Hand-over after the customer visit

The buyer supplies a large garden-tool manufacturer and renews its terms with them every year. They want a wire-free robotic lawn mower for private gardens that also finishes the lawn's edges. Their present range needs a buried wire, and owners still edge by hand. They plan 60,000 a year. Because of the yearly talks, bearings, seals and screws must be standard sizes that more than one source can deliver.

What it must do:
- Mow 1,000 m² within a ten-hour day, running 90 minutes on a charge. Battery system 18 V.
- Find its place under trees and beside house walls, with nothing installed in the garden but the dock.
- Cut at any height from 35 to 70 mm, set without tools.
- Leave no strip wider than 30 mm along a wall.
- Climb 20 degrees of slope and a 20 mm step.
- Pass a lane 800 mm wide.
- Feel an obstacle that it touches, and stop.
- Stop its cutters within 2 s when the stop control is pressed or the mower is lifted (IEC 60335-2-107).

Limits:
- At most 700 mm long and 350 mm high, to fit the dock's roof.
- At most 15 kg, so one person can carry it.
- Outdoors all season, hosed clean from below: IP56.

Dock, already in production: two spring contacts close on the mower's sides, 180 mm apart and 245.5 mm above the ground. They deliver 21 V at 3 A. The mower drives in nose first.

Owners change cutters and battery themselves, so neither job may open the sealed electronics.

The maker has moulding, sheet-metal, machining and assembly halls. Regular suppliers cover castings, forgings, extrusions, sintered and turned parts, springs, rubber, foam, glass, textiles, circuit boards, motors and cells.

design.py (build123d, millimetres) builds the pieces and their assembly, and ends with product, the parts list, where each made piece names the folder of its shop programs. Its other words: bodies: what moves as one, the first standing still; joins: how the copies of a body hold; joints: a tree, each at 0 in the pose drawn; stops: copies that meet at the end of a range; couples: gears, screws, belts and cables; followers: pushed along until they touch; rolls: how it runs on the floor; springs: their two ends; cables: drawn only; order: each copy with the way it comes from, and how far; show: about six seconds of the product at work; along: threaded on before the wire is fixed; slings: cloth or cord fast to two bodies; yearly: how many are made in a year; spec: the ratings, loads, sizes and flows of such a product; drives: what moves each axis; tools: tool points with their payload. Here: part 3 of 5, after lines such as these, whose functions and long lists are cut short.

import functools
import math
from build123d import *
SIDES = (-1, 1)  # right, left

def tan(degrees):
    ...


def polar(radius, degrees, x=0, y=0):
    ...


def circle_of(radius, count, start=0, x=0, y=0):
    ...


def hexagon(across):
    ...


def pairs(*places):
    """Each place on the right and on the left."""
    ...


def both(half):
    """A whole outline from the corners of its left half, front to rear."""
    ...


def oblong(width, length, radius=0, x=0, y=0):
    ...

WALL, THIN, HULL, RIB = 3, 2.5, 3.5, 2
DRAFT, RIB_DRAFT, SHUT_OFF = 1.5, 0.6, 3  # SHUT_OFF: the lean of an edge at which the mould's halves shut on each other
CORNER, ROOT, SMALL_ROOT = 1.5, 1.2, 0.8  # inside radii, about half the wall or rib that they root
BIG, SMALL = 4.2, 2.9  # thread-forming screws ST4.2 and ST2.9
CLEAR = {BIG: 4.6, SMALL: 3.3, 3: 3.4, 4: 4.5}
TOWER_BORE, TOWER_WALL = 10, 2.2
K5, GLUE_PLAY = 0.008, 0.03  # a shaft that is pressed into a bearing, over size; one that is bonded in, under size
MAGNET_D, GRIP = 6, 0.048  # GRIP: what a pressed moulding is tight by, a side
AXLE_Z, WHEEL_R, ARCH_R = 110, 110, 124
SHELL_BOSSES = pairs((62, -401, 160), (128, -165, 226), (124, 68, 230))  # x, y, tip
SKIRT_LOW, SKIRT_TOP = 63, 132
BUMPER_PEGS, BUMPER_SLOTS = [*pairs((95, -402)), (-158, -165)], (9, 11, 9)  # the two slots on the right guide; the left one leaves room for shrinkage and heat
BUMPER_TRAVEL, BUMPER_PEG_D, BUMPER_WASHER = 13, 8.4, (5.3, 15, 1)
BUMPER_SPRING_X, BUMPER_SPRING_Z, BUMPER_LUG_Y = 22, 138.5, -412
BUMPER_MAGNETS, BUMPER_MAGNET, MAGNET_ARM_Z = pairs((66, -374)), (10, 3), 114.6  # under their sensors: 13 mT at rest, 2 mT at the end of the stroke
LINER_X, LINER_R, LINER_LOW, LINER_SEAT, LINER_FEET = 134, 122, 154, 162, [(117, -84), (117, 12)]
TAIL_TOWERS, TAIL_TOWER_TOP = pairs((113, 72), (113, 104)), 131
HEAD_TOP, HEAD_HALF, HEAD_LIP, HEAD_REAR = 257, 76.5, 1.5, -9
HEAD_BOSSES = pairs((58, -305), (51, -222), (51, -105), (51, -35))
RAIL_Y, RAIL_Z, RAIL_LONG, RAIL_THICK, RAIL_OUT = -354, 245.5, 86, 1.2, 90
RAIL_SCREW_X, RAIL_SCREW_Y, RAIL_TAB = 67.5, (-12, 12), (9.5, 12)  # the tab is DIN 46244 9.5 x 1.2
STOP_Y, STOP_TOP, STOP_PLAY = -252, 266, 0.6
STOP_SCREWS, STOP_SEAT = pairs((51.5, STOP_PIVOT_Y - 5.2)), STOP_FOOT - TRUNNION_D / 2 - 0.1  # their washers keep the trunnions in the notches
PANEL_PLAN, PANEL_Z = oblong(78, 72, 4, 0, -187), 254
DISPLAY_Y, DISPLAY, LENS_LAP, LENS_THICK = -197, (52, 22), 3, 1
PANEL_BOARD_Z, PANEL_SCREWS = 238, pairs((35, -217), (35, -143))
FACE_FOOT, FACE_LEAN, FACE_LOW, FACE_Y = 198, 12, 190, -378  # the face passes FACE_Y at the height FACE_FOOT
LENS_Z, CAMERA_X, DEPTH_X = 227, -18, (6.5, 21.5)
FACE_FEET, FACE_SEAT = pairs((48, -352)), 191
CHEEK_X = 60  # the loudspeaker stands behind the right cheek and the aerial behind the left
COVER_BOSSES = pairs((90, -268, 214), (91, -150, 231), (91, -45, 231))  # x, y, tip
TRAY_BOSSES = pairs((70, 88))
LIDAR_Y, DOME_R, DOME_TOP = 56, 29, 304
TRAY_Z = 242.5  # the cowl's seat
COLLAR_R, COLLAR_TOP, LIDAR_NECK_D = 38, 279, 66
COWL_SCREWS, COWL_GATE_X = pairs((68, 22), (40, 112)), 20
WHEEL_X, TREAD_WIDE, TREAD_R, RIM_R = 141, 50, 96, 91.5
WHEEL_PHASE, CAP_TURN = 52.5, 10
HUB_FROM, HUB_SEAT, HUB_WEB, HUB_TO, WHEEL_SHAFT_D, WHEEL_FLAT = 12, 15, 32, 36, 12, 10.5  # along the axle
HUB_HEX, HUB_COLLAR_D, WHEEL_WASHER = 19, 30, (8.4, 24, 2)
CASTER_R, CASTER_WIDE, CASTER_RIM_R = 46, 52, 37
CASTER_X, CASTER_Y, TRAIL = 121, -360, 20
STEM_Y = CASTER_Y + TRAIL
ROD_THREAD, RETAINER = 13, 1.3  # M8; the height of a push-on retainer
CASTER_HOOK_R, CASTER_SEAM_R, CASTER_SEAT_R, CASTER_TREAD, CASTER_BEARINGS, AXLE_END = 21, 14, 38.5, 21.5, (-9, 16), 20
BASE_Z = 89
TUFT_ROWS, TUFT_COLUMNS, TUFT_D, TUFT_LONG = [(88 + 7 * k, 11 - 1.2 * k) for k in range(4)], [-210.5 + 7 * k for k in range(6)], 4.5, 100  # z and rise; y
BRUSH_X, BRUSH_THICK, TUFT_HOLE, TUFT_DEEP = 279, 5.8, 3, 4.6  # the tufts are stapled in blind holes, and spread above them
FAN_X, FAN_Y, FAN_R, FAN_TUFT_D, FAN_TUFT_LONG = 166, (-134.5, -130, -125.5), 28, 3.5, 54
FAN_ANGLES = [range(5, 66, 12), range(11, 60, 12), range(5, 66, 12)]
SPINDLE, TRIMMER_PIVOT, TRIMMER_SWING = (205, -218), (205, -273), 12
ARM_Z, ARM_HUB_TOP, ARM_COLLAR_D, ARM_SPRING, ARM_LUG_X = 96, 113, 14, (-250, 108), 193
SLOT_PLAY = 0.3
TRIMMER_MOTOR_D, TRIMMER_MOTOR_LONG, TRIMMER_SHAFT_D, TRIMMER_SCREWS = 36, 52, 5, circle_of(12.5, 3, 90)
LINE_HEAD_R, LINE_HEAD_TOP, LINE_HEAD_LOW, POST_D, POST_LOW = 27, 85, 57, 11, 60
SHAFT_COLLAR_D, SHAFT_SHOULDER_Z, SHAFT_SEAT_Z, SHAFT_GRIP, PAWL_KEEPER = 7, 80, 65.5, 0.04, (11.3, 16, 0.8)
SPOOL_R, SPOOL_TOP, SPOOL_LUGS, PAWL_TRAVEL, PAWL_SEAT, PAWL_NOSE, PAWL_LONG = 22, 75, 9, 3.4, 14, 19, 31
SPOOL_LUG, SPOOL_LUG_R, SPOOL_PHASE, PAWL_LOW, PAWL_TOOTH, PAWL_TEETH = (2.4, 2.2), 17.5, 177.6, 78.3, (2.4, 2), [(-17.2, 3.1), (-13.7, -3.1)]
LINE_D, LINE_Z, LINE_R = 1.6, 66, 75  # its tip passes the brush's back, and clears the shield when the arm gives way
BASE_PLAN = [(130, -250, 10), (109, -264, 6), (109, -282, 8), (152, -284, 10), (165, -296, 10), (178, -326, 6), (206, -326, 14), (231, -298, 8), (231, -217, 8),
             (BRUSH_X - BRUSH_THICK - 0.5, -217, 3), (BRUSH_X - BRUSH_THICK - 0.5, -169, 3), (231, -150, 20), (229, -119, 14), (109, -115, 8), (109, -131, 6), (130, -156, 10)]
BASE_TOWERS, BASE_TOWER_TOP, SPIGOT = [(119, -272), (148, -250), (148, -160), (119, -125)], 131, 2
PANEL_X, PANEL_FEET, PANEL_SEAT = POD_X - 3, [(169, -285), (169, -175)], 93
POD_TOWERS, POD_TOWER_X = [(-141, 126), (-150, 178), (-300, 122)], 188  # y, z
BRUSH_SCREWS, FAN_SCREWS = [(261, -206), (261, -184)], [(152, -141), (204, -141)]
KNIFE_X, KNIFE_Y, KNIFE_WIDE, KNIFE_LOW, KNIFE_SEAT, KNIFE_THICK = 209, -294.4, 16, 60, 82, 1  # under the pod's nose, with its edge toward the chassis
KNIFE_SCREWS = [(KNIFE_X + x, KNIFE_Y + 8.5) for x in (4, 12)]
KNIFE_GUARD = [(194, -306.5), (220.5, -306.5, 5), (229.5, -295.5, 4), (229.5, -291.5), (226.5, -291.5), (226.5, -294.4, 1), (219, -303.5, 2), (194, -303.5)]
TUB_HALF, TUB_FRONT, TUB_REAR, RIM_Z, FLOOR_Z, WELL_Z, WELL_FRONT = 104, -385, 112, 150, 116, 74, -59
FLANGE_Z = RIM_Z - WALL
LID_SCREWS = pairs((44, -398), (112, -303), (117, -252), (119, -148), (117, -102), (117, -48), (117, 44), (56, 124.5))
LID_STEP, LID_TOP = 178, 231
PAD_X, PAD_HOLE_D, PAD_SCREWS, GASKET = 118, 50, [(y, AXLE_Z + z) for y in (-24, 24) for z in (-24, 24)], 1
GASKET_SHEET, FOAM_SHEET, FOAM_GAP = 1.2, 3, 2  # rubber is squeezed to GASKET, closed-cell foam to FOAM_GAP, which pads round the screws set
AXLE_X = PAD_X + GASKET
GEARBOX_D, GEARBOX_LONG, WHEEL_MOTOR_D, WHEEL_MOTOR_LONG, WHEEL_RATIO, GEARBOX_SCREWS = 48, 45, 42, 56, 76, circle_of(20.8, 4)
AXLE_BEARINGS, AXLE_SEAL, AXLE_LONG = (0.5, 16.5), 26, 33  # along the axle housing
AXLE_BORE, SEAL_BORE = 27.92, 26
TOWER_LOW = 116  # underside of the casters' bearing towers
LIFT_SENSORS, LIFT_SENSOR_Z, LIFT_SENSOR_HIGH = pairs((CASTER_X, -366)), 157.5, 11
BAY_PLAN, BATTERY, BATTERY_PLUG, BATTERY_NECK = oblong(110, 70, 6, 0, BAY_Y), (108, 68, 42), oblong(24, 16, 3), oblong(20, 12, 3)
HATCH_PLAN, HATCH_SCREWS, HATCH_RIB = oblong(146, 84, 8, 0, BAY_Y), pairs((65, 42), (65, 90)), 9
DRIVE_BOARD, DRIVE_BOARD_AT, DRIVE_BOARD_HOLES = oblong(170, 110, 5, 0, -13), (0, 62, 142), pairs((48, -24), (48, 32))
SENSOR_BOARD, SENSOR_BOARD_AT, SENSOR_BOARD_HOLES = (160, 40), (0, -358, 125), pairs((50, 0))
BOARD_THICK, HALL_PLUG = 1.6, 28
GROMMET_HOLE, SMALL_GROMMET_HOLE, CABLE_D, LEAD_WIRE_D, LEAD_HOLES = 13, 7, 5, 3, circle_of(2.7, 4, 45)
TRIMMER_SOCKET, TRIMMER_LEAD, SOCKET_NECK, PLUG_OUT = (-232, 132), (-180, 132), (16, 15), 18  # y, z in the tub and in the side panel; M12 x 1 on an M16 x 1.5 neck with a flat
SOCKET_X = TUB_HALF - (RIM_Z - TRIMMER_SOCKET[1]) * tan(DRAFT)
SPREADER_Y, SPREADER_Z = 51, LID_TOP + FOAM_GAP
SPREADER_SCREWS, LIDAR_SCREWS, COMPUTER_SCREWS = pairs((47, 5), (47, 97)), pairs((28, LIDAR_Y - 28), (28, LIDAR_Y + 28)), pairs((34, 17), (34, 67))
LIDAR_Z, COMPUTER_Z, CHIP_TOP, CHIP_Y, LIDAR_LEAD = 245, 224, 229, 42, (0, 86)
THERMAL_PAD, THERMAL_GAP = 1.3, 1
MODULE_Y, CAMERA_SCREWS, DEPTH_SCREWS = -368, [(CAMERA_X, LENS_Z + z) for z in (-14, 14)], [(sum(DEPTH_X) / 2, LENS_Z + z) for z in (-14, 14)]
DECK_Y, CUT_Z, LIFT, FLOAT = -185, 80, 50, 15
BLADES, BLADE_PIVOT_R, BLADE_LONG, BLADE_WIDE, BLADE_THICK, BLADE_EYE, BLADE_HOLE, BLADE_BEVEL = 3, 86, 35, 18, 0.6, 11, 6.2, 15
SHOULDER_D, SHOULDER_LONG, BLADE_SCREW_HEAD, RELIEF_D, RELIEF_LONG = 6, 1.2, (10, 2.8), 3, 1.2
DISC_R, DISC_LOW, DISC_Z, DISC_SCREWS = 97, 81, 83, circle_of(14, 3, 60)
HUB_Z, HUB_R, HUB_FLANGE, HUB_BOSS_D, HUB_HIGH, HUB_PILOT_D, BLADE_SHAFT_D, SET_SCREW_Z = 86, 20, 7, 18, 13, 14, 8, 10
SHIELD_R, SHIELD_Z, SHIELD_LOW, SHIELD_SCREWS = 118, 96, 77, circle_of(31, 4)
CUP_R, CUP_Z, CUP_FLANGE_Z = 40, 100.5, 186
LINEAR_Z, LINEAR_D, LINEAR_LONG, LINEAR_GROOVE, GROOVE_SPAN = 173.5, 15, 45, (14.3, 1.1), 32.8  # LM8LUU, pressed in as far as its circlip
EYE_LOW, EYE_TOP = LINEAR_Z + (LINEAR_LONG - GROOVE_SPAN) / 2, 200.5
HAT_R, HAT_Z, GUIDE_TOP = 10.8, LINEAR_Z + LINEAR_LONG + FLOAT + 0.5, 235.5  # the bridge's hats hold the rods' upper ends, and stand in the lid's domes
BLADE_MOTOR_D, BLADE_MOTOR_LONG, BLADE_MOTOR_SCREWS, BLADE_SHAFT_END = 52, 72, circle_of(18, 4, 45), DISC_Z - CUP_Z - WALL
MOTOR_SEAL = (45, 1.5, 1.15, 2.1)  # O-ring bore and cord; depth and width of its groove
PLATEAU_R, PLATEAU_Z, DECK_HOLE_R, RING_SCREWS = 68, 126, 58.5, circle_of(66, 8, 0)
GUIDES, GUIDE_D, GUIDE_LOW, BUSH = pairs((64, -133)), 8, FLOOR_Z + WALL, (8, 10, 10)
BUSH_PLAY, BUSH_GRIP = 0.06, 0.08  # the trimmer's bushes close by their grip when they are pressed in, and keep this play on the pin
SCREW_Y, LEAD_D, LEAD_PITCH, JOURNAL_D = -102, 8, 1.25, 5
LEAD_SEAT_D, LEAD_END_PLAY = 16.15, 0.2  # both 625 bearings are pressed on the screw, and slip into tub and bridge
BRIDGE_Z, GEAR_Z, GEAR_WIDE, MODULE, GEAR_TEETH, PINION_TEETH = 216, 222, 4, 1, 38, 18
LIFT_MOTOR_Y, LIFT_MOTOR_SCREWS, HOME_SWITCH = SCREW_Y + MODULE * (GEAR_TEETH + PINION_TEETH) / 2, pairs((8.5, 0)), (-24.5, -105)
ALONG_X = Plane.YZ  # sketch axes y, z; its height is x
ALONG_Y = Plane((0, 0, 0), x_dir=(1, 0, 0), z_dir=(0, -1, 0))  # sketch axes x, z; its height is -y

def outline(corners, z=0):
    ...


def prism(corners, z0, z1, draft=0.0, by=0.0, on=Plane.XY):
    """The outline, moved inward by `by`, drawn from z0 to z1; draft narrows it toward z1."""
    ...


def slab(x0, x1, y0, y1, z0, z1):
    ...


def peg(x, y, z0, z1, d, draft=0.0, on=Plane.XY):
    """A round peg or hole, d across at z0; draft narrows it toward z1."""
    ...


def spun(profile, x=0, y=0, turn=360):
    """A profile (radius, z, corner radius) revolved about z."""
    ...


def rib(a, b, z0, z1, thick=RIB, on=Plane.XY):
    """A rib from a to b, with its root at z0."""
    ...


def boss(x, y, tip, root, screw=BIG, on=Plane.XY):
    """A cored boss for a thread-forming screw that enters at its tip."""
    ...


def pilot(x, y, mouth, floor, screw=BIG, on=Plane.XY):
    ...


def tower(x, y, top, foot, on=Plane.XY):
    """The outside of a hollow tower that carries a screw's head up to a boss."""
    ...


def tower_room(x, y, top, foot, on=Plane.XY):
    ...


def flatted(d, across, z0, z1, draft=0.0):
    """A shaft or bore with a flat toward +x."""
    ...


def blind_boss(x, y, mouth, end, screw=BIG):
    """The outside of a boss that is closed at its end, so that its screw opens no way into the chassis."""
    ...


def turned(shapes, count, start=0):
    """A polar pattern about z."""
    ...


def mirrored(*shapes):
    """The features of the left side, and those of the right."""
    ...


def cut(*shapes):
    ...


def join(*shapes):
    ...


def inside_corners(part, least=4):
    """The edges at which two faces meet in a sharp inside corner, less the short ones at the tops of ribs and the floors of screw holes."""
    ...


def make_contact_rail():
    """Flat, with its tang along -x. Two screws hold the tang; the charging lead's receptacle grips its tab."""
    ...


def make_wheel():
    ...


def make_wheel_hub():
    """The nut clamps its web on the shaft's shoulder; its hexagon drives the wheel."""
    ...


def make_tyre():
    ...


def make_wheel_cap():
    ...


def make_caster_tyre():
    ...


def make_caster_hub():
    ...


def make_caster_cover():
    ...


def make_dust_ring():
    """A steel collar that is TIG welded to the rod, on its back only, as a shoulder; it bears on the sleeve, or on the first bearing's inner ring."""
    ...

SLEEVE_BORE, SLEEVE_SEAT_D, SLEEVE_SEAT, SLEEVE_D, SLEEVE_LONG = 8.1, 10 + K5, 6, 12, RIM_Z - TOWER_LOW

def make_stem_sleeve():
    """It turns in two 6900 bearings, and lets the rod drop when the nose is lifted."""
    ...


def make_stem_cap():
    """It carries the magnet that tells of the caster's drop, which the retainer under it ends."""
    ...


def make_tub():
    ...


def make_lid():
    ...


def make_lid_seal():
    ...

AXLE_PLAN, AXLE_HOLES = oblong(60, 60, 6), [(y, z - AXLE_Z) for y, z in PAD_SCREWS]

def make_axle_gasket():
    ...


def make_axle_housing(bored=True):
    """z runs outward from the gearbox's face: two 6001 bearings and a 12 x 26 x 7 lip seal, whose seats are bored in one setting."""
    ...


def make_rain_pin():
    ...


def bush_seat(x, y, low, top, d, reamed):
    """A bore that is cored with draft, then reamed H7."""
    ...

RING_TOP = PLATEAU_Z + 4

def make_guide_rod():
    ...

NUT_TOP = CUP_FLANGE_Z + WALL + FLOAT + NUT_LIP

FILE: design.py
def make_lift_bridge():
    top, (rod_x, rod_y) = BRIDGE_Z + WALL, GUIDES[1]
    plan = both([(rod_x + 12, rod_y - 12, 10), (rod_x + 12, rod_y + 10, 10), (17, LIFT_MOTOR_Y + 16, 12)])
    with BuildPart() as bridge:
        add(prism(plan, BRIDGE_Z, top, DRAFT))
        join(peg(0, SCREW_Y, NUT_TOP, BRIDGE_Z, 21, -DRAFT), boss(*HOME_SWITCH, BRIDGE_Z, top + 6, SMALL))
        join(rib((7.5 - rod_x, rod_y - 6), (rod_x - 7.5, rod_y - 6), top, top + 4.5, THIN), *mirrored(rib((rod_x - 6, rod_y + 8), (24, LIFT_MOTOR_Y - 6), top, top + 4.5, THIN)))
        join(*[spun([(0, top), (HAT_R + 0.2, top), (HAT_R - 0.2, GUIDE_TOP + WALL, 2), (0, GUIDE_TOP + WALL)], x, y) for x, y in GUIDES])
        fillet(inside_corners(bridge.part), SMALL_ROOT)
        cut(Pos(*HOME_SWITCH) * prism(oblong(4, 8.4, 0, 11.6, 0), BRIDGE_Z, BRIDGE_Z - 1, -DRAFT))  # a flat seat for the home switch
        seat, floor = LEAD_SEAT_D / 2, BRIDGE_Z + LEAD_END_PLAY
        cut(spun([(0, NUT_TOP), (8.5, NUT_TOP), (seat, BRIDGE_Z - 5), (seat, floor), (6, floor), (6, top), (0, top)], 0, SCREW_Y))  # seat for a 625 bearing
        cut(peg(0, LIFT_MOTOR_Y, BRIDGE_Z, top, 7.2), *[peg(x, LIFT_MOTOR_Y, BRIDGE_Z, top, CLEAR[3]) for x, _ in LIFT_MOTOR_SCREWS])
        for x, y in GUIDES:
            cut(peg(x, y, HAT_Z, BRIDGE_Z, LINEAR_D + 1.2, -RIB_DRAFT), peg(x, y, HAT_Z, GUIDE_TOP, GUIDE_D + 0.1), peg(x, y, GUIDE_TOP, GUIDE_TOP + WALL, CLEAR[4]))
        cut(pilot(*HOME_SWITCH, BRIDGE_Z, top + 6, SMALL))
    return bridge.part


def teeth(count, backlash=0.15):
    """The outline of an involute spur gear of 20 degrees, with a tooth on +x."""
    pitch_r = MODULE * count / 2
    base_r, tip_r, root_r = pitch_r * math.cos(math.radians(20)), pitch_r + MODULE, pitch_r - 1.25 * MODULE

    def half_angle(r):
        roll = math.acos(min(base_r / r, 1))
        return math.degrees((math.pi * MODULE / 2 - backlash) / (2 * pitch_r) + tan(20) - math.radians(20) - math.tan(roll) + roll)

    radii, edges = (root_r, max(base_r, (root_r + pitch_r) / 2), pitch_r, tip_r), []
    for k in range(count):
        middle = 360 * k / count
        up, down = ([Vector(*polar(r, middle + way * half_angle(r))) for r in radii] for way in (-1, 1))
        edges += [Edge.make_spline(up), Edge.make_line(up[-1], down[-1]), Edge.make_spline(down[::-1]), Edge.make_line(down[0], polar(root_r, middle + 360 / count - half_angle(root_r)))]
    return Face(Wire(edges))


def make_lift_gear():
    with BuildPart() as gear:
        extrude(teeth(GEAR_TEETH), GEAR_WIDE)
        cut(spun([(5, 2.5), (15, 2.5), (15.3, GEAR_WIDE), (4.8, GEAR_WIDE)]))
        join(peg(0, 0, 0, -2.5, 9, DRAFT))
        cut(flatted(JOURNAL_D - 2 * GRIP, JOURNAL_D - 0.5 - 2 * GRIP, -2.5, GEAR_WIDE))
    return gear.part


def make_lift_pinion():
    with BuildPart() as pinion:
        extrude(teeth(PINION_TEETH), GEAR_WIDE)
        cut(spun([(4, 2.5), (6, 2.5), (6.2, GEAR_WIDE), (3.9, GEAR_WIDE)]))
        join(peg(0, 0, 0, -2.5, 8, DRAFT))
        cut(flatted(4 - 2 * GRIP, 3.5 - 2 * GRIP, -2.5, GEAR_WIDE))
    return pinion.part


def make_blade_hub():
    """z = 0 is the face that the disc lies on."""
    with BuildPart() as hub:
        add(spun([(0, -WALL), (HUB_PILOT_D / 2 - 0.5, -WALL), (HUB_PILOT_D / 2, 0.5 - WALL), (HUB_PILOT_D / 2, 0), (HUB_R, 0), (HUB_R, HUB_FLANGE), (HUB_BOSS_D / 2, HUB_FLANGE), (HUB_BOSS_D / 2, HUB_HIGH - 0.5), (HUB_BOSS_D / 2 - 0.5, HUB_HIGH), (0, HUB_HIGH)]))
        cut(peg(0, 0, -WALL, HUB_HIGH, BLADE_SHAFT_D), *[peg(x, y, 0, HUB_FLANGE, 4) for x, y in DISC_SCREWS], peg(0, SET_SCREW_Z, 0, HUB_R, 4, on=ALONG_X))  # reamed H7; tapped M4
    return hub.part


def make_blade_disc():
    top, rim = DISC_Z + WALL, DISC_LOW + WALL
    with BuildPart() as disc:
        add(spun([(HUB_PILOT_D / 2 + 0.1, DISC_Z), (58, DISC_Z, 20), (66, DISC_LOW, 20), (DISC_R, DISC_LOW), (DISC_R - 0.2, rim + 4), (DISC_R - 2.4, rim + 4), (DISC_R - 2.6, rim), (66.4, rim, 17), (58.4, top, 23), (HUB_PILOT_D / 2 + 0.1, top)]))
        join(*turned([rib((HUB_R + 2, 0), (DISC_R - 2, 0), rim - 0.5, top + 3)], 2 * BLADES), *[peg(x, y, rim - 1, DISC_LOW + 9, 10.4, DRAFT) for x, y in circle_of(BLADE_PIVOT_R, BLADES)])
        cut(*[peg(x, y, DISC_LOW, DISC_LOW + 9, 5) for x, y in circle_of(BLADE_PIVOT_R, BLADES)], *[peg(x, y, DISC_Z, top, CLEAR[4]) for x, y in DISC_SCREWS])
    return disc.part


BLADE_OUTLINE = [(-BLADE_EYE, -5, 1), (-BLADE_EYE + 4, -BLADE_WIDE / 2, 1), (BLADE_LONG - BLADE_EYE, -BLADE_WIDE / 2, 0.5), (BLADE_LONG - BLADE_EYE, BLADE_WIDE / 2, 0.5), (-BLADE_EYE + 4, BLADE_WIDE / 2, 1), (-BLADE_EYE, 5, 1)]


def bevel(y, way, angle):
    """What the grinder takes off an edge that runs along x at y; the metal lies toward `way`."""
    return prism([(y, 0), (y + way * 2 / tan(angle), 2), (y - way, 2), (y - way, 0)], -50, 50, on=ALONG_X)


def make_blade():
    with BuildPart() as blade:
        with BuildSketch():
            add(Face(outline(BLADE_OUTLINE)))
            Circle(BLADE_HOLE / 2, mode=Mode.SUBTRACT)
        extrude(amount=BLADE_THICK)
        cut(*[bevel(side * BLADE_WIDE / 2, -side, BLADE_BEVEL) for side in SIDES])
    return blade.part


def blade_screw_profile(shank=4):
    (head_d, head), r = BLADE_SCREW_HEAD, SHOULDER_D / 2
    return [(0, -7), (shank / 2 - 0.3, -7), (shank / 2, -6.5), (shank / 2, 0), (r, 0), (r, SHOULDER_LONG), (head_d / 2, SHOULDER_LONG), (head_d / 2, SHOULDER_LONG + 1.3), (head_d / 2 - 1.5, SHOULDER_LONG + head), (0, SHOULDER_LONG + head)]


def make_blade_screw():
    """M4 shoulder screw with a 3 mm hexagon socket; z = 0 is the shoulder."""
    with BuildPart() as screw:
        add(spun(blade_screw_profile()))
        cut(peg(0, 0, -RELIEF_LONG, 0, 5).cut(peg(0, 0, -RELIEF_LONG, 0, RELIEF_D)))
        with BuildSketch(Plane.XY.offset(SHOULDER_LONG + BLADE_SCREW_HEAD[1])):
            RegularPolygon(1.5, 6, major_radius=False)
        extrude(amount=-2.2, mode=Mode.SUBTRACT)
    return screw.part


# ---------------------------------------------------------------- trimmer

BASE_TOP = BASE_Z + WALL


def swung(degrees):
    """Where the trimmer's spindle stands when its arm has given way."""
    return polar(SPINDLE[1] - TRIMMER_PIVOT[1], 90 + degrees, *TRIMMER_PIVOT)


def make_trimmer_base():
    short = math.degrees(SLOT_PLAY / (SPINDLE[1] - TRIMMER_PIVOT[1]))
    with BuildPart() as base:
        add(prism(BASE_PLAN, BASE_Z, BASE_TOP, DRAFT))
        join(*[tower(x, y, BASE_TOWER_TOP, BASE_Z) for x, y in BASE_TOWERS], *[rib(a, b, BASE_TOP, BASE_TOWER_TOP - 12, 2.6) for a, b in zip(BASE_TOWERS, BASE_TOWERS[1:])])
        join(*[rib((132, y), (x, y), BASE_Z, BASE_Z - 7, THIN) for x, y in ((226, -259), (250, -180), (226, -150))], prism(KNIFE_GUARD, BASE_Z, KNIFE_LOW - 4, RIB_DRAFT))
        join(peg(*TRIMMER_PIVOT, BASE_Z - 10, BASE_Z, 14, -DRAFT))
        fillet(inside_corners(base.part), ROOT)
        join(*[peg(x, y, BASE_TOWER_TOP, BASE_TOWER_TOP + SPIGOT, TOWER_BORE + 2 * TOWER_WALL, DRAFT).cut(peg(x, y, BASE_TOWER_TOP, BASE_TOWER_TOP + SPIGOT, 2 * BIG + 0.3, -10)) for x, y in BASE_TOWERS])
        join(*[blind_boss(x, y, BASE_Z + 1, end, SMALL) for x, y in KNIFE_SCREWS for end in (KNIFE_SEAT, BASE_TOP + 1.5)])
        cut(*[pilot(x, y, KNIFE_SEAT, BASE_TOP - 0.5, SMALL) for x, y in KNIFE_SCREWS])
        join(*[blind_boss(x, y, BASE_Z + 1, end, SMALL) for x, y in PANEL_FEET for end in (BASE_Z - 5, PANEL_SEAT)], *[blind_boss(x, y, BASE_TOP, BASE_TOP + 9, SMALL) for x, y in FAN_SCREWS])
        cut(*[room for x, y in BASE_TOWERS for room in tower_room(x, y, BASE_TOWER_TOP, BASE_Z)], peg(*TRIMMER_PIVOT, BASE_Z - 8, BASE_TOP, 7.94))
        with BuildSketch(Plane.XY.offset(BASE_Z)):  # the ends of this slot stop the arm
            SlotArc(Edge.make_three_point_arc(*[swung(angle) for angle in (short, TRIMMER_SWING / 2, TRIMMER_SWING - short)]), ARM_COLLAR_D + 2 * SLOT_PLAY)
        extrude(amount=WALL, mode=Mode.SUBTRACT)
        cut(*[pilot(x, y, PANEL_SEAT, BASE_Z - 5, SMALL) for x, y in PANEL_FEET], *[pilot(x, y, BASE_Z, BASE_TOP + 9, SMALL) for x, y in FAN_SCREWS], *[peg(x, y, BASE_Z, BASE_TOP, CLEAR[SMALL]) for x, y in BRUSH_SCREWS])
    return base.part


def make_side_panel():
    """It closes the long arch behind the pod."""
    face = PANEL_X + THIN
    plan = [(-298, BASE_TOP), (-100, BASE_TOP), (-100, 200), (-42, 200), (-42, 234), (-62, 234, 200), (-135, 227.5, 400), (-207, 214, 300), (-264, 194, 200), (-313, 165, 150), (-333, 143), (-333, 112), (-298, 112)]
    with BuildPart() as panel:
        add(prism(plan, PANEL_X, face, on=ALONG_X))
        cut(peg(0, AXLE_Z, PANEL_X, face, 2 * (ARCH_R - 4), on=ALONG_X), peg(*TRIMMER_LEAD, PANEL_X, face, 18, on=ALONG_X))
        join(*[tower(y, z, POD_TOWER_X, PANEL_X, ALONG_X) for y, z in POD_TOWERS])
        fillet(inside_corners(panel.part), ROOT)
        join(peg(*ARM_SPRING, face, face + 5, 5.6, DRAFT, ALONG_X))
        for x, y in PANEL_FEET:
            join(prism(oblong(16, WALL, 0, y, PANEL_SEAT + WALL / 2), face, x + 6, RIB_DRAFT, by=(face - x) * tan(RIB_DRAFT), on=ALONG_X))
            cut(prism([(x - 1.7, y + 1.65, 1.6), (x - 1.7, y - 1.65, 1.6), (x + 8, y - 1.9), (x + 8, y + 1.9)], BASE_TOP - 1, BASE_TOP + 5))
        cut(*[room for y, z in POD_TOWERS for room in tower_room(y, z, POD_TOWER_X, PANEL_X, ALONG_X)])
    return panel.part


def make_trimmer_arm(reamed=True):
    """About its pivot; the spindle lies along +y."""
    reach, top = SPINDLE[1] - TRIMMER_PIVOT[1], ARM_Z + WALL
    lug_x, lug_y, lug_z = ARM_LUG_X - TRIMMER_PIVOT[0], ARM_SPRING[0] - TRIMMER_PIVOT[1], ARM_SPRING[1]
    with BuildPart() as arm:
        add(prism(both([(10, -10, 8), (21, reach + 20, 18)]), ARM_Z, top, DRAFT))
        join(peg(0, 0, ARM_Z, BASE_TOP, 16, RIB_DRAFT), peg(0, 0, ARM_Z, ARM_HUB_TOP, 16, RIB_DRAFT), peg(0, reach, ARM_Z, BASE_Z - 2, ARM_COLLAR_D + 2 * (ARM_Z - BASE_TOP) * tan(RIB_DRAFT), RIB_DRAFT))
        join(rib((0, 6), (0, reach - 19), top, ARM_HUB_TOP - 2, THIN), rib((lug_x + 1.6, lug_y - 6), (lug_x + 1.6, lug_y + 6), top, lug_z + 6, 3.2), rib((lug_x + 2, lug_y), (0, lug_y), top, lug_z + 2))
        fillet(inside_corners(arm.part), ROOT)
        join(peg(lug_y, lug_z, lug_x + 1, lug_x - 4, 5.6, DRAFT, ALONG_X))
        cut(bush_seat(0, 0, BASE_TOP, ARM_HUB_TOP, BUSH[1], reamed))
        cut(peg(0, reach, BASE_Z - 2, top, 8.6, -RIB_DRAFT), *[peg(x, y + reach, ARM_Z, top, CLEAR[3]) for x, y in TRIMMER_SCREWS])
    return arm.part


CEILING, KEEPER_Z = LINE_HEAD_TOP - THIN, PAWL_LOW - 0.2 - PAWL_KEEPER[2]


def line_slot():
    return prism([(-1.7, LINE_HEAD_LOW), (1.7, LINE_HEAD_LOW), (1.3, LINE_Z + 1.5, 1.2), (-1.3, LINE_Z + 1.5, 1.2)], 20, 60, on=ALONG_Y)


def make_line_head():
    """It is pressed on the shaft at both ends of its post, and stays there with its pawl when the cap comes off."""
    with BuildPart() as head:
        add(spun([(0, LINE_HEAD_TOP), (LINE_HEAD_R - 0.5, LINE_HEAD_TOP, 3), (LINE_HEAD_R, LINE_HEAD_LOW), (LINE_HEAD_R - 2.3, LINE_HEAD_LOW), (LINE_HEAD_R - 2.8, CEILING, 1), (POST_D / 2 + 0.25, CEILING), (POST_D / 2, POST_LOW), (0, POST_LOW)]))
        join(*[rib((-19, y), (19, y), CEILING, PAWL_LOW + 0.3) for y in (-10.2, 10.2)])  # the pawl's guides
        fillet(inside_corners(head.part, 1), SMALL_ROOT)
        cut(prism(oblong(4, 4, 0, 2 - PAWL_SEAT - SPRINGS["pawl"][4], 0), CEILING, PAWL_LOW, -RIB_DRAFT))  # a flat seat for the pawl's spring
        join(*[rib((12.4, y), (24.8, y), CEILING, PAWL_LOW + 0.1, 2.6) for y in (-6.2, -2.1, 2.1, 6.2)])  # they balance most of the flung pawl
        cut(peg(0, 0, LINE_HEAD_TOP, SHAFT_SHOULDER_Z, SHAFT_COLLAR_D - SHAFT_GRIP), flatted(TRIMMER_SHAFT_D + 0.5, TRIMMER_SHAFT_D, SHAFT_SHOULDER_Z, SHAFT_SEAT_Z, 0.55))
        cut(flatted(TRIMMER_SHAFT_D - SHAFT_GRIP, TRIMMER_SHAFT_D - 0.5 - SHAFT_GRIP, SHAFT_SEAT_Z, POST_LOW))
        cut(*turned([line_slot()], 2))
    return head.part


def make_spool():
    low, bore = POST_LOW + 0.2, POST_D / 2 + 0.5
    with BuildPart() as spool:
        add(spun([(bore, low), (SPOOL_R, low), (SPOOL_R, low + 1.6), (9.2, low + 2), (9.2, SPOOL_TOP - 2), (SPOOL_R, SPOOL_TOP - 1.6), (SPOOL_R, SPOOL_TOP), (8.6, SPOOL_TOP), (8.5, KEEPER_Z - 0.2), (bore + 0.2, KEEPER_Z - 0.2)]))
        join(*turned([prism(oblong(*SPOOL_LUG, 0, SPOOL_LUG_R, 0), SPOOL_TOP, PAWL_LOW - 0.4)], SPOOL_LUGS, SPOOL_PHASE))
    return spool.part


def make_spool_cap():
    low = LINE_HEAD_LOW - 5
    with BuildPart() as cap:
        add(spun([(CLEAR[3] / 2, POST_LOW), (7.5, POST_LOW), (8, low + THIN), (20, low + THIN), (20.3, POST_LOW), (22.2, POST_LOW), (22.5, LINE_HEAD_LOW), (LINE_HEAD_R, LINE_HEAD_LOW), (LINE_HEAD_R - 1, LINE_HEAD_LOW - 2), (21.5, low, 4),
                  (5, low), (4.8, POST_LOW - WALL), (CLEAR[3] / 2, POST_LOW - WALL)]))
    return cap.part


def make_feed_pawl():
    """An escapement. Flung out along -x as the head runs up, its outer tooth lets a lug of the spool go and its inner one
    catches the next; at rest the spring takes it back. Each stop and start feeds one lug's pitch, about 9 mm of line."""
    top = CEILING - 0.2
    with BuildPart() as pawl:
        add(prism(oblong(PAWL_LONG, 18, 2, PAWL_LONG / 2 - PAWL_NOSE, 0), PAWL_LOW, top))
        cut(prism(oblong(POST_D + 0.5 + PAWL_TRAVEL, POST_D + 0.8, 5.7, PAWL_TRAVEL / 2, 0), PAWL_LOW, top))
        chamfer(pawl.edges().group_by(Axis.Z)[-1], 0.6)  # it clears the roots of post and guides
        cut(slab(-20, -PAWL_SEAT, -1.75, 1.75, PAWL_LOW + 0.8, top))
        join(*[prism(oblong(*PAWL_TOOTH, 0, x, y), PAWL_LOW, SPOOL_TOP + 0.4) for x, y in PAWL_TEETH])
    return pawl.part


def make_line():
    """3 m of line, wound so that its pull turns the spool clockwise, with both ends out."""
    with BuildPart() as line:
        add(spun([(9.2, POST_LOW + 2.4), (18, POST_LOW + 2.4, 1), (18, SPOOL_TOP - 2.2, 1), (9.2, SPOOL_TOP - 2.2)]))
        join(*turned([peg(0, LINE_Z, 15, LINE_R, LINE_D, on=ALONG_Y)], 2))
    return line.part


KNIFE_DROP, KNIFE_BEND, KNIFE_BEVEL, KNIFE_HEEL, KNIFE_LEG = KNIFE_SEAT - KNIFE_LOW, 1.5, 25, 6, 13
KNIFE_HOLES = [(x - KNIFE_X, y - KNIFE_Y) for x, y in KNIFE_SCREWS]  # along the edge of the leg, and up it


def make_line_knife():
    """Its blade lies flat along -x with the edge on y = 0; its leg is bent up at x = 0."""
    high, t, r = KNIFE_LEG, KNIFE_THICK, KNIFE_BEND
    with BuildPart() as knife:
        add(prism([(-KNIFE_DROP, 0), (0, 0, r + t), (0, high), (-t, high), (-t, t, r), (-KNIFE_DROP, t)], 0, -KNIFE_WIDE, on=ALONG_Y))
        cut(*[peg(y, z, -t, 0, CLEAR[SMALL], on=ALONG_X) for y, z in KNIFE_HOLES], bevel(0, 1, KNIFE_BEVEL) & slab(-50, -KNIFE_HEEL, -2, 9, -1, 2.2))
    return knife.part


def side_tufts():
    return [Pos(BRUSH_X, y, z) * Rot(0, 90 - rise, 0) * Pos(0, 0, -TUFT_DEEP) for z, rise in TUFT_ROWS for y in TUFT_COLUMNS]


def fan_tufts():
    return [Pos(FAN_X, y, BASE_Z) * Rot(0, 180 - angle, 0) * Pos(0, 0, FAN_R - TUFT_DEEP) for y, angles in zip(FAN_Y, FAN_ANGLES) for angle in angles]


def make_side_brush_back(drilled=True):
    middle, long = sum(TUFT_COLUMNS) / len(TUFT_COLUMNS), TUFT_COLUMNS[-1] - TUFT_COLUMNS[0] + 10
    with BuildPart() as back:
        add(prism(oblong(24, long, 1.5, BRUSH_X - 13, middle), BASE_TOP, BASE_TOP + THIN, DRAFT))
        join(*[prism(oblong(BRUSH_THICK, long + 0.6, 1, BRUSH_X - BRUSH_THICK / 2, middle), BASE_TOP, z, RIB_DRAFT) for z in (TUFT_ROWS[0][0] - 5.5, TUFT_ROWS[-1][0] + 6)])
        join(*[blind_boss(x, y, BASE_TOP + 1, BASE_TOP + 11, SMALL) for x, y in BRUSH_SCREWS])
        cut(*[pilot(x, y, BASE_TOP, BASE_TOP + 11, SMALL) for x, y in BRUSH_SCREWS])
        if drilled:
            cut(*[place * peg(0, 0, 0, TUFT_DEEP + 2, TUFT_HOLE) for place in side_tufts()])
    return back.part


FAN_FRONT, FAN_REAR = FAN_Y[0] - 4, FAN_Y[-1] + 6


def fan_bow(depth=0.0):
    """The hollow quarter round that the tufts stand in; it is open toward the front."""
    bow = peg(FAN_X, BASE_Z, -FAN_FRONT + depth, -FAN_REAR + depth / 2, 2 * (FAN_R - (depth and BRUSH_THICK)), RIB_DRAFT, ALONG_Y)
    return bow & prism([(FAN_X - 7 + depth * 0.8, BASE_Z - depth * 0.8), (FAN_X - 7 + depth * 0.8, 40), (220, 40), (220, BASE_Z - depth * 0.8)], -FAN_FRONT + depth, -FAN_REAR, RIB_DRAFT, on=ALONG_Y)


def make_fan_brush_back(drilled=True):
    (first, front), (last, _) = FAN_SCREWS
    with BuildPart() as back:
        add(fan_bow())
        flange = [(first - 6, BASE_Z), (first - 6, BASE_Z - WALL), (last + 6, BASE_Z - WALL), (last + 6, BASE_Z)]
        join(*[prism(flange, -FAN_FRONT, end, RIB_DRAFT, on=ALONG_Y) for end in (4 - front, -FAN_REAR)])
        cut(fan_bow(4))
        if drilled:
            cut(*[peg(x, y, BASE_Z - WALL, BASE_Z, CLEAR[SMALL]) for x, y in FAN_SCREWS], *[place * peg(0, 0, 0, TUFT_DEEP + 2, TUFT_HOLE) for place in fan_tufts()])
    return back.part


# ---------------------------------------------------------------- springs: outer diameter, wire, active coils, free and fitted length

SPRINGS = {"stop": (8.4, 0.7, 9, 43, STOP_TOP - THIN - LID_TOP), "bumper": (9, 0.8, 9, 36, TUB_FRONT - BUMPER_LUG_Y + 0.1), "arm": (9, 0.9, 11, 41, ARM_LUG_X - PANEL_X - THIN), "pawl": (3.2, 0.3, 8, 12.3, 10.1)}


def spring(name):
    outer, wire, _, _, fitted = SPRINGS[name]
    with BuildPart() as coil:
        with BuildSketch():
            Circle(outer / 2)
            Circle(outer / 2 - wire, mode=Mode.SUBTRACT)
        extrude(amount=fitted)
    return coil.part


def make_stop_spring():
    return spring("stop")


def make_bumper_spring():
    return spring("bumper")


def make_arm_spring():
    return spring("arm")


def make_pawl_spring():
    return spring("pawl")


# ---------------------------------------------------------------- bought units, to their catalogue sizes


def solid(*shapes, less=()):
    with BuildPart() as unit:
        join(*shapes)
        if less:
            cut(*less)
    return unit.part


def tube(bore, outer, long):
    return solid(peg(0, 0, 0, long, outer), less=[peg(0, 0, 0, long, bore)])


def pan_screw(d, long, head_d, head, point):
    """A cross-recess pan head; a thread-forming screw has a point."""
    tip = [(0.1 * d, -long), (d / 2, 0.8 * d - long)] if point else [(0.39 * d, -long), (d / 2, 0.12 * d - long)]
    cross = turned([slab(-0.28 * head_d, 0.28 * head_d, -0.06 * head_d, 0.06 * head_d, head / 2, head)], 2) + [slab(-0.06 * head_d, 0.06 * head_d, -0.28 * head_d, 0.28 * head_d, head / 2, head)]
    return solid(spun([(0, -long), *tip, (d / 2, 0), (head_d / 2, 0), (head_d / 2, 0.55 * head), (0.32 * head_d, head), (0, head)]), less=cross[1:])


def hex_socket(across, z0, z1):
    return prism(hexagon(across), z0, z1)


def make_button_screw():
    return solid(spun([(0, -10), (1.55, -10), (2, -9.5), (2, 0), (3.8, 0), (3.8, 0.3), (3, 1.5, 2), (1.6, 2.2), (0, 2.2)]), less=[hex_socket(2.5, 0.9, 2.2)])


def make_set_screw():
    return solid(spun([(0, -5), (1.55, -5), (2, -4.5), (2, 0), (0, 0)]), less=[hex_socket(2, -2, 0)])


def make_lock_nut():
    return solid(hex_socket(13, 0, 6.8), peg(0, 0, 6.8, 9.2, 12.2, 20), less=[peg(0, 0, 0, 9.2, 8)])


def grommet_with(holes, d, hole=GROMMET_HOLE / 2, wall=HULL):
    """Its waist is squeezed in the wall's hole."""
    waist, lip = hole * 1.08, hole + 2
    return solid(spun([(0, -wall - 1.5), (hole - 0.3, -wall - 1.5), (waist + 0.5, -wall), (waist, -wall), (waist, 0), (lip, 0), (lip, 1.5, 1), (0, 1.5)]), less=[peg(x, y, -6, 2, d) for x, y in holes])


def make_lead_grommet():
    return grommet_with(LEAD_HOLES, LEAD_WIRE_D)


def make_small_grommet():
    return grommet_with([(0, 0)], 3.5, SMALL_GROMMET_HOLE / 2, WALL)


def make_battery_plug():
    """z = 0 is the roof of the bay; its oblong neck clocks it, and its tapered nose finds the pack's pocket."""
    return solid(prism(BATTERY_PLUG, 0, -9), prism(BATTERY_PLUG, -9, -11, 35), prism(BATTERY_NECK, 0, HULL), prism(BATTERY_NECK, HULL, HULL + 3, 13, by=-0.4), prism(BATTERY_NECK, HULL + 3, 13, by=0.4))


def make_trimmer_socket():
    """z = 0 is the outside of the wall; its flange, with an O-ring in it, lies inside."""
    return solid(peg(0, 0, -HULL - 6.5, -HULL, 14), peg(0, 0, -HULL - 2.5, -HULL, 20), flatted(*SOCKET_NECK, -HULL, 4), peg(0, 0, 4, 12, 12))


def make_socket_nut():
    return solid(hex_socket(19, 0, 3), less=[peg(0, 0, 0, 3, SOCKET_NECK[0])])


def make_receptacle():
    """z = 0 is the underside of its tab, which enters along -x."""
    wide, long = RAIL_TAB
    return solid(slab(-20, -0.5, -wide / 2 - 1, wide / 2 + 1, -1.3, RAIL_THICK + 1.3), less=[slab(-long - 0.5, 0, -wide / 2, wide / 2, 0.02, RAIL_THICK - 0.02)])


def make_trimmer_plug():
    return solid(peg(0, 0, 4.5, 14, 15), peg(0, 0, 14, PLUG_OUT + 6, 12), peg(0, PLUG_OUT, 0, 10, 10, on=ALONG_X), less=[peg(0, 0, 4.5, 12, 12)])


def make_breather():
    return solid(spun([(3, -6.5), (5.6, -6.5), (6.4, -HULL), (6, -HULL), (6, 0), (9, 0), (9, 6, 2), (0, 6), (0, 3), (3, 3)]), less=turned([slab(7.5, 10, -1.5, 1.5, 2, 3.5)], 6))

def make_wheel_gearmotor():
    """Case of motor and three-stage reducer; z = 0 is its face, the motor lies toward -z."""
    rear = -GEARBOX_LONG - WHEEL_MOTOR_LONG
    case = spun([(6.1, 0), (GEARBOX_D / 2, 0), (GEARBOX_D / 2, -GEARBOX_LONG), (WHEEL_MOTOR_D / 2, -GEARBOX_LONG), (WHEEL_MOTOR_D / 2, rear, 2), (0, rear), (0, rear + 3), (2.55, rear + 3), (2.55, rear + 11), (11.4, rear + 11),
                 (11.4, -GEARBOX_LONG - 6), (2.55, -GEARBOX_LONG - 6), (2.55, 2 - GEARBOX_LONG), (17.5, 2 - GEARBOX_LONG), (17.5, -7), (6.1, -7)])
    return solid(case, less=[peg(x, y, 0, -8, 3) for x, y in GEARBOX_SCREWS])


def make_wheel_rotor():
    rear = -GEARBOX_LONG - WHEEL_MOTOR_LONG
    return solid(peg(0, 0, rear + 3.1, 9 - GEARBOX_LONG, 5), peg(0, 0, rear + 11.2, -GEARBOX_LONG - 6.2, 22))


def make_wheel_shaft():
    """The reducer's planet carriers and its output: 12 with a flat, then M8."""
    seat, shoulder, end = (WHEEL_X - AXLE_X + z for z in (HUB_FROM - 0.5, HUB_WEB, HUB_TO))
    carriers = [peg(0, 0, z, z + 10, 34.4) for z in (-41.2, -29.2, -17.2)]
    return solid(*carriers, peg(0, 0, -41.2, seat, WHEEL_SHAFT_D - GLUE_PLAY), flatted(WHEEL_SHAFT_D, WHEEL_FLAT, seat, shoulder), peg(0, 0, seat, end + 12, 8), less=[peg(0, 0, -42, 9.2 - GEARBOX_LONG, 5.2)])


def motor_case(d, long, shaft, pilot_d, screws, screw_d):
    """A brushless motor's case and stator, with its two bearings; z = 0 is its face, the shaft points down."""
    bore, room = shaft / 2 + 0.04, d * 0.27 + 0.4
    case = spun([(bore, -2), (pilot_d / 2, -2), (pilot_d / 2, 0), (d / 2, 0), (d / 2, long, 2), (0, long), (0, long - 3), (bore, long - 3), (bore, long - 11), (room, long - 11), (room, 11), (bore, 11)])
    return solid(case, less=[peg(x, y, 0, 9, screw_d) for x, y in screws])


def motor_rotor(d, long, shaft):
    return [peg(0, 0, -3, long - 3.1, shaft), peg(0, 0, 11.1, long - 11.1, d * 0.54)]


def make_blade_motor():
    return motor_case(BLADE_MOTOR_D, BLADE_MOTOR_LONG, BLADE_SHAFT_D, 22, BLADE_MOTOR_SCREWS, 4)


def make_blade_rotor():
    return solid(*motor_rotor(BLADE_MOTOR_D, BLADE_MOTOR_LONG, BLADE_SHAFT_D), flatted(BLADE_SHAFT_D, BLADE_SHAFT_D - 0.5, -3, BLADE_SHAFT_END), less=[peg(0, 0, BLADE_SHAFT_END, BLADE_SHAFT_END + 11, 4)])


def make_trimmer_motor():
    return motor_case(TRIMMER_MOTOR_D, TRIMMER_MOTOR_LONG, TRIMMER_SHAFT_D, 8.6, TRIMMER_SCREWS, 3)


def make_trimmer_rotor():
    seat, end = SHAFT_SHOULDER_Z - ARM_Z - WALL, POST_LOW - ARM_Z - WALL
    return solid(*motor_rotor(TRIMMER_MOTOR_D, TRIMMER_MOTOR_LONG, TRIMMER_SHAFT_D), peg(0, 0, -3, seat, SHAFT_COLLAR_D), flatted(TRIMMER_SHAFT_D, TRIMMER_SHAFT_D - 0.5, seat, end), less=[peg(0, 0, end, end + 10, 3)])


def make_linear_bearing():
    (groove_d, wide), low = LINEAR_GROOVE, EYE_LOW - LINEAR_Z
    return solid(tube(GUIDE_D + 0.04, LINEAR_D, LINEAR_LONG), less=[Pos(0, 0, z) * tube(groove_d, LINEAR_D + 1, wide) for z in (low - wide, low + GROOVE_SPAN)])


def make_circlip():
    return solid(tube(LINEAR_GROOVE[0], 18.7, 1), less=[slab(-1, 1, -10, 0, 0, 1)])


def make_motor_seal():
    bore, cord, *_ = MOTOR_SEAL
    return solid(Solid.make_torus((bore + cord) / 2, cord / 2))


def make_lift_motor():
    return solid(peg(0, 0, 0, -21, 25), peg(0, 0, -21, -52, 24.4), peg(0, 0, -52, -60, 22), peg(0, 0, 0, 2.5, 7), less=[peg(0, 0, -10, 2.5, 4.06), *[peg(x, y, 0, -6, 3) for x, y in LIFT_MOTOR_SCREWS]])


def make_lift_shaft():
    return solid(peg(0, 0, -10, 3.5, 4), flatted(4, 3.5, 3.5, GEAR_Z + GEAR_WIDE - BRIDGE_Z))


def make_lead_bearing():
    """The outer ring of a 625, with its ball track."""
    return solid(tube(8.6, 16, 5), less=[peg(0, 0, 1.2, 3.8, 13.1)])


def make_lead_bearing_ring():
    return solid(tube(5, 8.5, 5), Pos(0, 0, 1.25) * tube(8, 13, 2.5))


def make_lead_screw():
    low, top = GUIDE_LOW + 5, BRIDGE_Z - 5
    return solid(peg(0, 0, GUIDE_LOW, GEAR_Z - 2.5, JOURNAL_D + K5), peg(0, 0, low, top, 6.4), peg(0, 0, low + 2, top - 2, LEAD_D), flatted(JOURNAL_D, JOURNAL_D - 0.5, GEAR_Z - 2.5, GEAR_Z + GEAR_WIDE))


def make_home_switch():
    return solid(slab(-5, 8, -4, 4, -3, 0), slab(3.5, 13.4, -4, 4, -7, 0), less=[peg(0, 0, -3, 0, CLEAR[SMALL]), peg(11.5, 0, -7, -1.9, 2.5)])


def make_home_plunger():
    """The nut's upper lip presses it in at the greatest cutting height."""
    return solid(peg(11.5, 0, NUT_TOP - BRIDGE_Z, -2, 2.4))


def make_lift_sensor():
    return solid(prism(oblong(11, 20, 2, 0, 4), 0, 3), prism(oblong(11, 7, 2, 0, 10.5), 3, LIFT_SENSOR_HIGH), less=[peg(0, 0, 0, 3, CLEAR[SMALL])])


def make_battery():
    wide, long, high = BATTERY
    return solid(prism(oblong(wide, long, 5), 0, high), less=[prism(BATTERY_PLUG, high - 8, high, by=-0.4), prism(BATTERY_PLUG, high - 1.5, high, -35, by=-0.4)])


def make_battery_pad():
    return solid(slab(-12, 12, -28, 28, 0, 4.2))


def make_lidar():
    top, ears = COLLAR_TOP + 1 - LIDAR_Z, [(x, y - LIDAR_Y) for x, y in LIDAR_SCREWS]
    body = spun([(0, 0), (LIDAR_NECK_D / 2, 0), (LIDAR_NECK_D / 2, top, 1), (DOME_R, top), (DOME_R, top - 5), (3.04, top - 5), (3.04, top - 15), (0, top - 15)])
    dome = Pos(0, 0, DOME_TOP - DOME_R - LIDAR_Z) * Solid.make_sphere(DOME_R, angle1=0).cut(Solid.make_sphere(DOME_R - 1.5))
    return solid(body, dome, *[rib((x * 0.7, y * 0.7), (x * 1.1, y * 1.1), 0, 3, 8) for x, y in ears], less=[peg(0, 0, 0, top, 2), *[peg(x, y, 0, 3, CLEAR[3]) for x, y in ears]])


def make_lidar_scanner():
    return solid(peg(0, 0, -10, 1, 6), peg(0, 0, 0.3, 19, 32), less=[prism([(-17, 4), (17, 22), (-17, 22)], -20, 20, on=ALONG_Y)])


def make_computer():
    holes = [peg(x, y, 0, BOARD_THICK, CLEAR[3]) for x, y in COMPUTER_SCREWS]
    chips = [slab(-12, 12, CHIP_Y - 12, CHIP_Y + 12, 1, CHIP_TOP - COMPUTER_Z), slab(16, 28, 32, 50, 1, 3), slab(-28, -16, 32, 50, 1, 3), *[slab(x - 7, x + 7, 12, 18, -4, 1) for x in (-18, 0, 18)], slab(-2, 18, 66, 72, -4, 1)]
    return solid(prism(oblong(78, 62, 3, 0, 42), 0, BOARD_THICK), *chips, less=holes)


def make_thermal_pad():
    return solid(slab(-12, 12, -12, 12, 0, THERMAL_PAD))


def optical_module(wide, lenses):
    """z = 0 is the front of its board; its lenses (x, diameter, length) look along +z."""
    barrels = [spun([(0, 0), (d / 2, 0), (d / 2, long), (d * 0.33, long), (d * 0.3, long - 1), (d * 0.15, long - 0.2, d * 0.3), (0, long - 0.2)], x, 0) for x, d, long in lenses]
    return solid(prism(oblong(wide, 36, 2), -BOARD_THICK, 0), slab(1 - wide / 2, wide / 2 - 1, -9.5, 9.5, -7, 6), *barrels, less=[peg(0, y, -2, 0, CLEAR[SMALL]) for y in (-14, 14)])


def make_camera():
    return optical_module(28, [(0, 17, 12.6)])


def make_depth_sensor():
    return optical_module(30, [(x - sum(DEPTH_X) / 2, 9, 13.3) for x in DEPTH_X])


def make_speaker():
    return solid(prism(oblong(24, 38, 6), 0, 4), peg(0, 0, 4, 9, 16), less=[prism(oblong(19, 33, 5), 0, 1)])


def make_aerial():
    return solid(prism(oblong(22, 38, 2), 0, 1.6), slab(-4, 4, -4, 4, 0, 5))


def make_display():
    wide, long = DISPLAY
    return solid(slab(0.3 - wide / 2, wide / 2 - 0.3, 0.3 - long / 2, long / 2 - 0.3, 0, PANEL_Z - LENS_THICK - 0.6 - PANEL_BOARD_Z - BOARD_THICK))


def bristles(d, long):
    root = (TUFT_HOLE + GRIP) / 2
    return solid(spun([(0, 0), (root, 0), (root, TUFT_DEEP + 1), (d / 2, TUFT_DEEP + 12), (d / 2, long), (0, long)]))


def make_tuft():
    return bristles(TUFT_D, TUFT_LONG)


def make_fan_tuft():
    return bristles(FAN_TUFT_D, FAN_TUFT_LONG)


# ---------------------------------------------------------------- where the pieces stand; of a pair, the right one comes first

HERE, DECK, LEAD_SCREW, TRIMMER_HEAD = Location(), Pos(0, DECK_Y), Pos(0, SCREW_Y), Pos(*SPINDLE)
UP, DOWN, FORWARD, BACK, LEFT, RIGHT = [0, 0, 1], [0, 0, -1], [0, -1, 0], [0, 1, 0], [1, 0, 0], [-1, 0, 0]
AXLES = [Pos(side * AXLE_X, 0, AXLE_Z) * Rot(0, side * 90, 0) for side in SIDES]
SHAFTS = [Pos(side * AXLE_X, 0, AXLE_Z) * Rot(WHEEL_PHASE, 0, 0) * Rot(0, side * 90, 0) for side in SIDES]
WHEELS = [shaft * Pos(0, 0, WHEEL_X - AXLE_X) for shaft in SHAFTS]
STEMS = [Pos(side * CASTER_X, STEM_Y) for side in SIDES]
CASTERS = [Pos(side * CASTER_X, CASTER_Y, CASTER_R) * Rot(0, side * 90, 0) for side in SIDES]
AXLE_SEATS = [axle * Pos(0, 0, z) for axle in AXLES for z in AXLE_BEARINGS]
STEM_SEATS = [stem * Pos(0, 0, z) for stem in STEMS for z in (TOWER_LOW, RIM_Z - SLEEVE_SEAT)]
CASTER_SEATS = [caster * Pos(0, 0, z) for caster in CASTERS for z in CASTER_BEARINGS]
LEAD_SEATS = [LEAD_SCREW * Pos(0, 0, z) for z in (GUIDE_LOW, BRIDGE_Z - 5)]
BLADE_PIVOTS = [DECK * Rot(0, 0, 360 * k / BLADES) * Pos(BLADE_PIVOT_R, 0) for k in range(BLADES)]
CHEEKS = [Pos(side * CHEEK_X, FACE_Y + WALL - (LENS_Z - FACE_FOOT) * tan(FACE_LEAN), LENS_Z) * Rot(FACE_LEAN - 90, 0, 0) for side in SIDES]
RAILS = [Pos(side * HEAD_HALF, RAIL_Y, RAIL_Z - RAIL_THICK / 2) * Rot(0, 0, 90 - 90 * side) for side in SIDES]
SOCKET = Pos(SOCKET_X, *TRIMMER_SOCKET) * Rot(0, 90 + DRAFT, 0) * Rot(0, 0, 90)  # square to the tub's wall
OVER = Rot(180, 0, 0)


def upward(places, z, on=HERE):
    """Screws that are driven from below, with their heads bearing at z."""
    return [on * Pos(x, y, z) * OVER for x, y in places]


def downward(places, z, on=HERE):
    return [on * Pos(x, y, z) for x, y in places]


def under(bosses):
    return [Pos(x, y, tip - WALL) * OVER for x, y, tip in bosses]


def about(middle, places):
    return [(x + middle[0], y + middle[1]) for x, y in places]


SCREWS = {
    "Large screw": {
        "lid": upward(LID_SCREWS, FLANGE_Z), "shell": under(SHELL_BOSSES),
        "tail": upward(TAIL_TOWERS, TAIL_TOWER_TOP - WALL), "trimmer": upward(BASE_TOWERS, BASE_TOWER_TOP - WALL), "pod": upward(POD_TOWERS, POD_TOWER_X - WALL, ALONG_X.location),
        "hatch": upward(HATCH_SCREWS, WELL_Z - FOAM_GAP - WALL), "right axle": downward(AXLE_HOLES, WALL, AXLES[0]), "left axle": downward(AXLE_HOLES, WALL, AXLES[1]),
        "bumper": upward(BUMPER_PEGS, SKIRT_TOP - WALL - 1.2)},
    "Sealing screw": {
        "head": upward(HEAD_BOSSES[:2], LID_TOP - WALL) + upward(HEAD_BOSSES[2:], LID_TOP - HULL), "cover": under(COVER_BOSSES[:2]) + upward([place[:2] for place in COVER_BOSSES[2:] + TRAY_BOSSES], LID_TOP - HULL)},
    "Small screw": {
        "drive board": downward(DRIVE_BOARD_HOLES, BOARD_THICK, Pos(*DRIVE_BOARD_AT)), "sensor board": downward(SENSOR_BOARD_HOLES, BOARD_THICK, Pos(*SENSOR_BOARD_AT)),
        "panel board": upward(PANEL_SCREWS, PANEL_BOARD_Z), "cowl": upward(COWL_SCREWS, TRAY_Z - THIN), "face": downward(FACE_FEET, FACE_SEAT + WALL),
        "optics": upward(CAMERA_SCREWS + DEPTH_SCREWS, -MODULE_Y - BOARD_THICK, ALONG_Y.location), "shield": upward(SHIELD_SCREWS, CUP_Z - THIN, DECK),
        "home switch": upward([HOME_SWITCH], BRIDGE_Z - 3), "side panel": downward(PANEL_FEET, PANEL_SEAT + WALL), "lift sensors": downward(LIFT_SENSORS, LIFT_SENSOR_Z + 3),
        "rails": upward(pairs(*[(RAIL_SCREW_X, RAIL_Y + y) for y in RAIL_SCREW_Y]), RAIL_Z - RAIL_THICK / 2), "liners": downward(pairs(*LINER_FEET), LINER_SEAT + WALL),
        "stop": upward(STOP_SCREWS, STOP_SEAT - 0.8), "knife": upward(KNIFE_SCREWS, KNIFE_SEAT - KNIFE_THICK)},
    "Long small screw": {
        "spreader": downward(SPREADER_SCREWS, SPREADER_Z + WALL), "bellows": downward(RING_SCREWS, RING_TOP, DECK), "side brush": upward(BRUSH_SCREWS, BASE_Z), "fan brush": upward(FAN_SCREWS, BASE_Z - WALL)},
    "M3 screw": {
        "lidar": downward(LIDAR_SCREWS, LIDAR_Z + 3),
        "lift motor": downward(LIFT_MOTOR_SCREWS, BRIDGE_Z + WALL, Pos(0, LIFT_MOTOR_Y)), "trimmer motor": upward(TRIMMER_SCREWS, ARM_Z, TRIMMER_HEAD)},
    "Sealing M3 screw": {"right gearbox": downward(GEARBOX_SCREWS, WALL, AXLES[0]), "left gearbox": downward(GEARBOX_SCREWS, WALL, AXLES[1])},
    "Spool screw": {"spool": upward([SPINDLE], POST_LOW - WALL)},
    "Short M3 screw": {"computer": upward(COMPUTER_SCREWS, COMPUTER_Z)},
    "M4 screw": {
        "blade motor": upward(BLADE_MOTOR_SCREWS, CUP_Z, DECK), "disc": upward(DISC_SCREWS, DISC_Z, DECK), "hub": upward([(0, 0)], DISC_Z - 1, DECK), "bridge": downward(GUIDES, GUIDE_TOP + WALL)},
    "Sealing M4 screw": {"rods": upward(GUIDES, FLOOR_Z)}}


def screw_places(kind):
    return [place for places in SCREWS[kind].values() for place in places]


if __name__ == "__main__":
    wheel, tyre, wheel_cap, lock_nut, magnet = make_wheel(), make_tyre(), make_wheel_cap(), make_lock_nut(), solid(peg(0, 0, 0, 3, MAGNET_D))
    wheel_hub, caster_spacer, circlip, linear_bearing, retainer = make_wheel_hub(), tube(8.2, 12, CASTER_BEARINGS[1] - CASTER_BEARINGS[0] - 7), make_circlip(), make_linear_bearing(), tube(7.91, 15, RETAINER)
    axle_housing, axle_gasket, gearmotor, wheel_rotor, wheel_shaft = make_axle_housing(), make_axle_gasket(), make_wheel_gearmotor(), make_wheel_rotor(), make_wheel_shaft()
    caster_hub, caster_tyre, caster_cover, dust_ring, stem_cap = make_caster_hub(), make_caster_tyre(), make_caster_cover(), make_dust_ring(), make_stem_cap()
    guide_rod, blade, blade_screw, rail, rain_pin = make_guide_rod(), make_blade(), make_blade_screw(), make_contact_rail(), make_rain_pin()
    lead_grommet, receptacle, bumper_washer, stop_washer, bumper_magnet = make_lead_grommet(), make_receptacle(), tube(*BUMPER_WASHER), tube(3.2, 12, 0.8), solid(peg(0, 0, 0, *BUMPER_MAGNET[::-1]))
    tuft, fan_tuft, stop_spring, bumper_spring, lift_sensor, battery_pad = make_tuft(), make_fan_tuft(), make_stop_spring(), make_bumper_spring(), make_lift_sensor(), make_battery_pad()
    large_screw, small_screw, long_small_screw = pan_screw(BIG, 16, 8, 3.49, True), pan_screw(SMALL, 9.5, 5.5, 2.41, True), pan_screw(SMALL, 13, 5.5, 2.41, True)
    m3_screw, short_m3_screw, m4_screw = pan_screw(3, 8, 5.6, 2.4, False), pan_screw(3, 6, 5.6, 2.4, False), make_button_screw()
    outer_6001, inner_6001, outer_608, inner_608 = tube(17.2, 28, 8), tube(12, 17.1, 8), tube(12.6, 22, 7), tube(8, 12.5, 7)
    outer_6900, inner_6900, outer_625, inner_625, stem_sleeve = tube(13.9, 22, 6), tube(10, 13.8, 6), make_lead_bearing(), make_lead_bearing_ring(), make_stem_sleeve()
    shaft_seal, wheel_washer, wide_washer, bush, insert = tube(11.6, SEAL_BORE + 0.3, 7), tube(*WHEEL_WASHER), tube(4.3, 12, 1), tube(BUSH[0] + BUSH_PLAY + BUSH_GRIP, BUSH[1] + BUSH_GRIP, BUSH[2]), solid(peg(0, 0, 0, -6, 5), less=[peg(0, 0, 0, -6, 4)])
    squeeze, foam_squeeze = (GASKET - GASKET_SHEET) / 2, (FOAM_GAP - FOAM_SHEET) / 2

    assembly = Compound(children=[
        HERE * make_tub(),  # Tub-1
        HERE * make_lid(),  # Lid-1
        HERE * make_lid_seal(),  # Lid seal-1
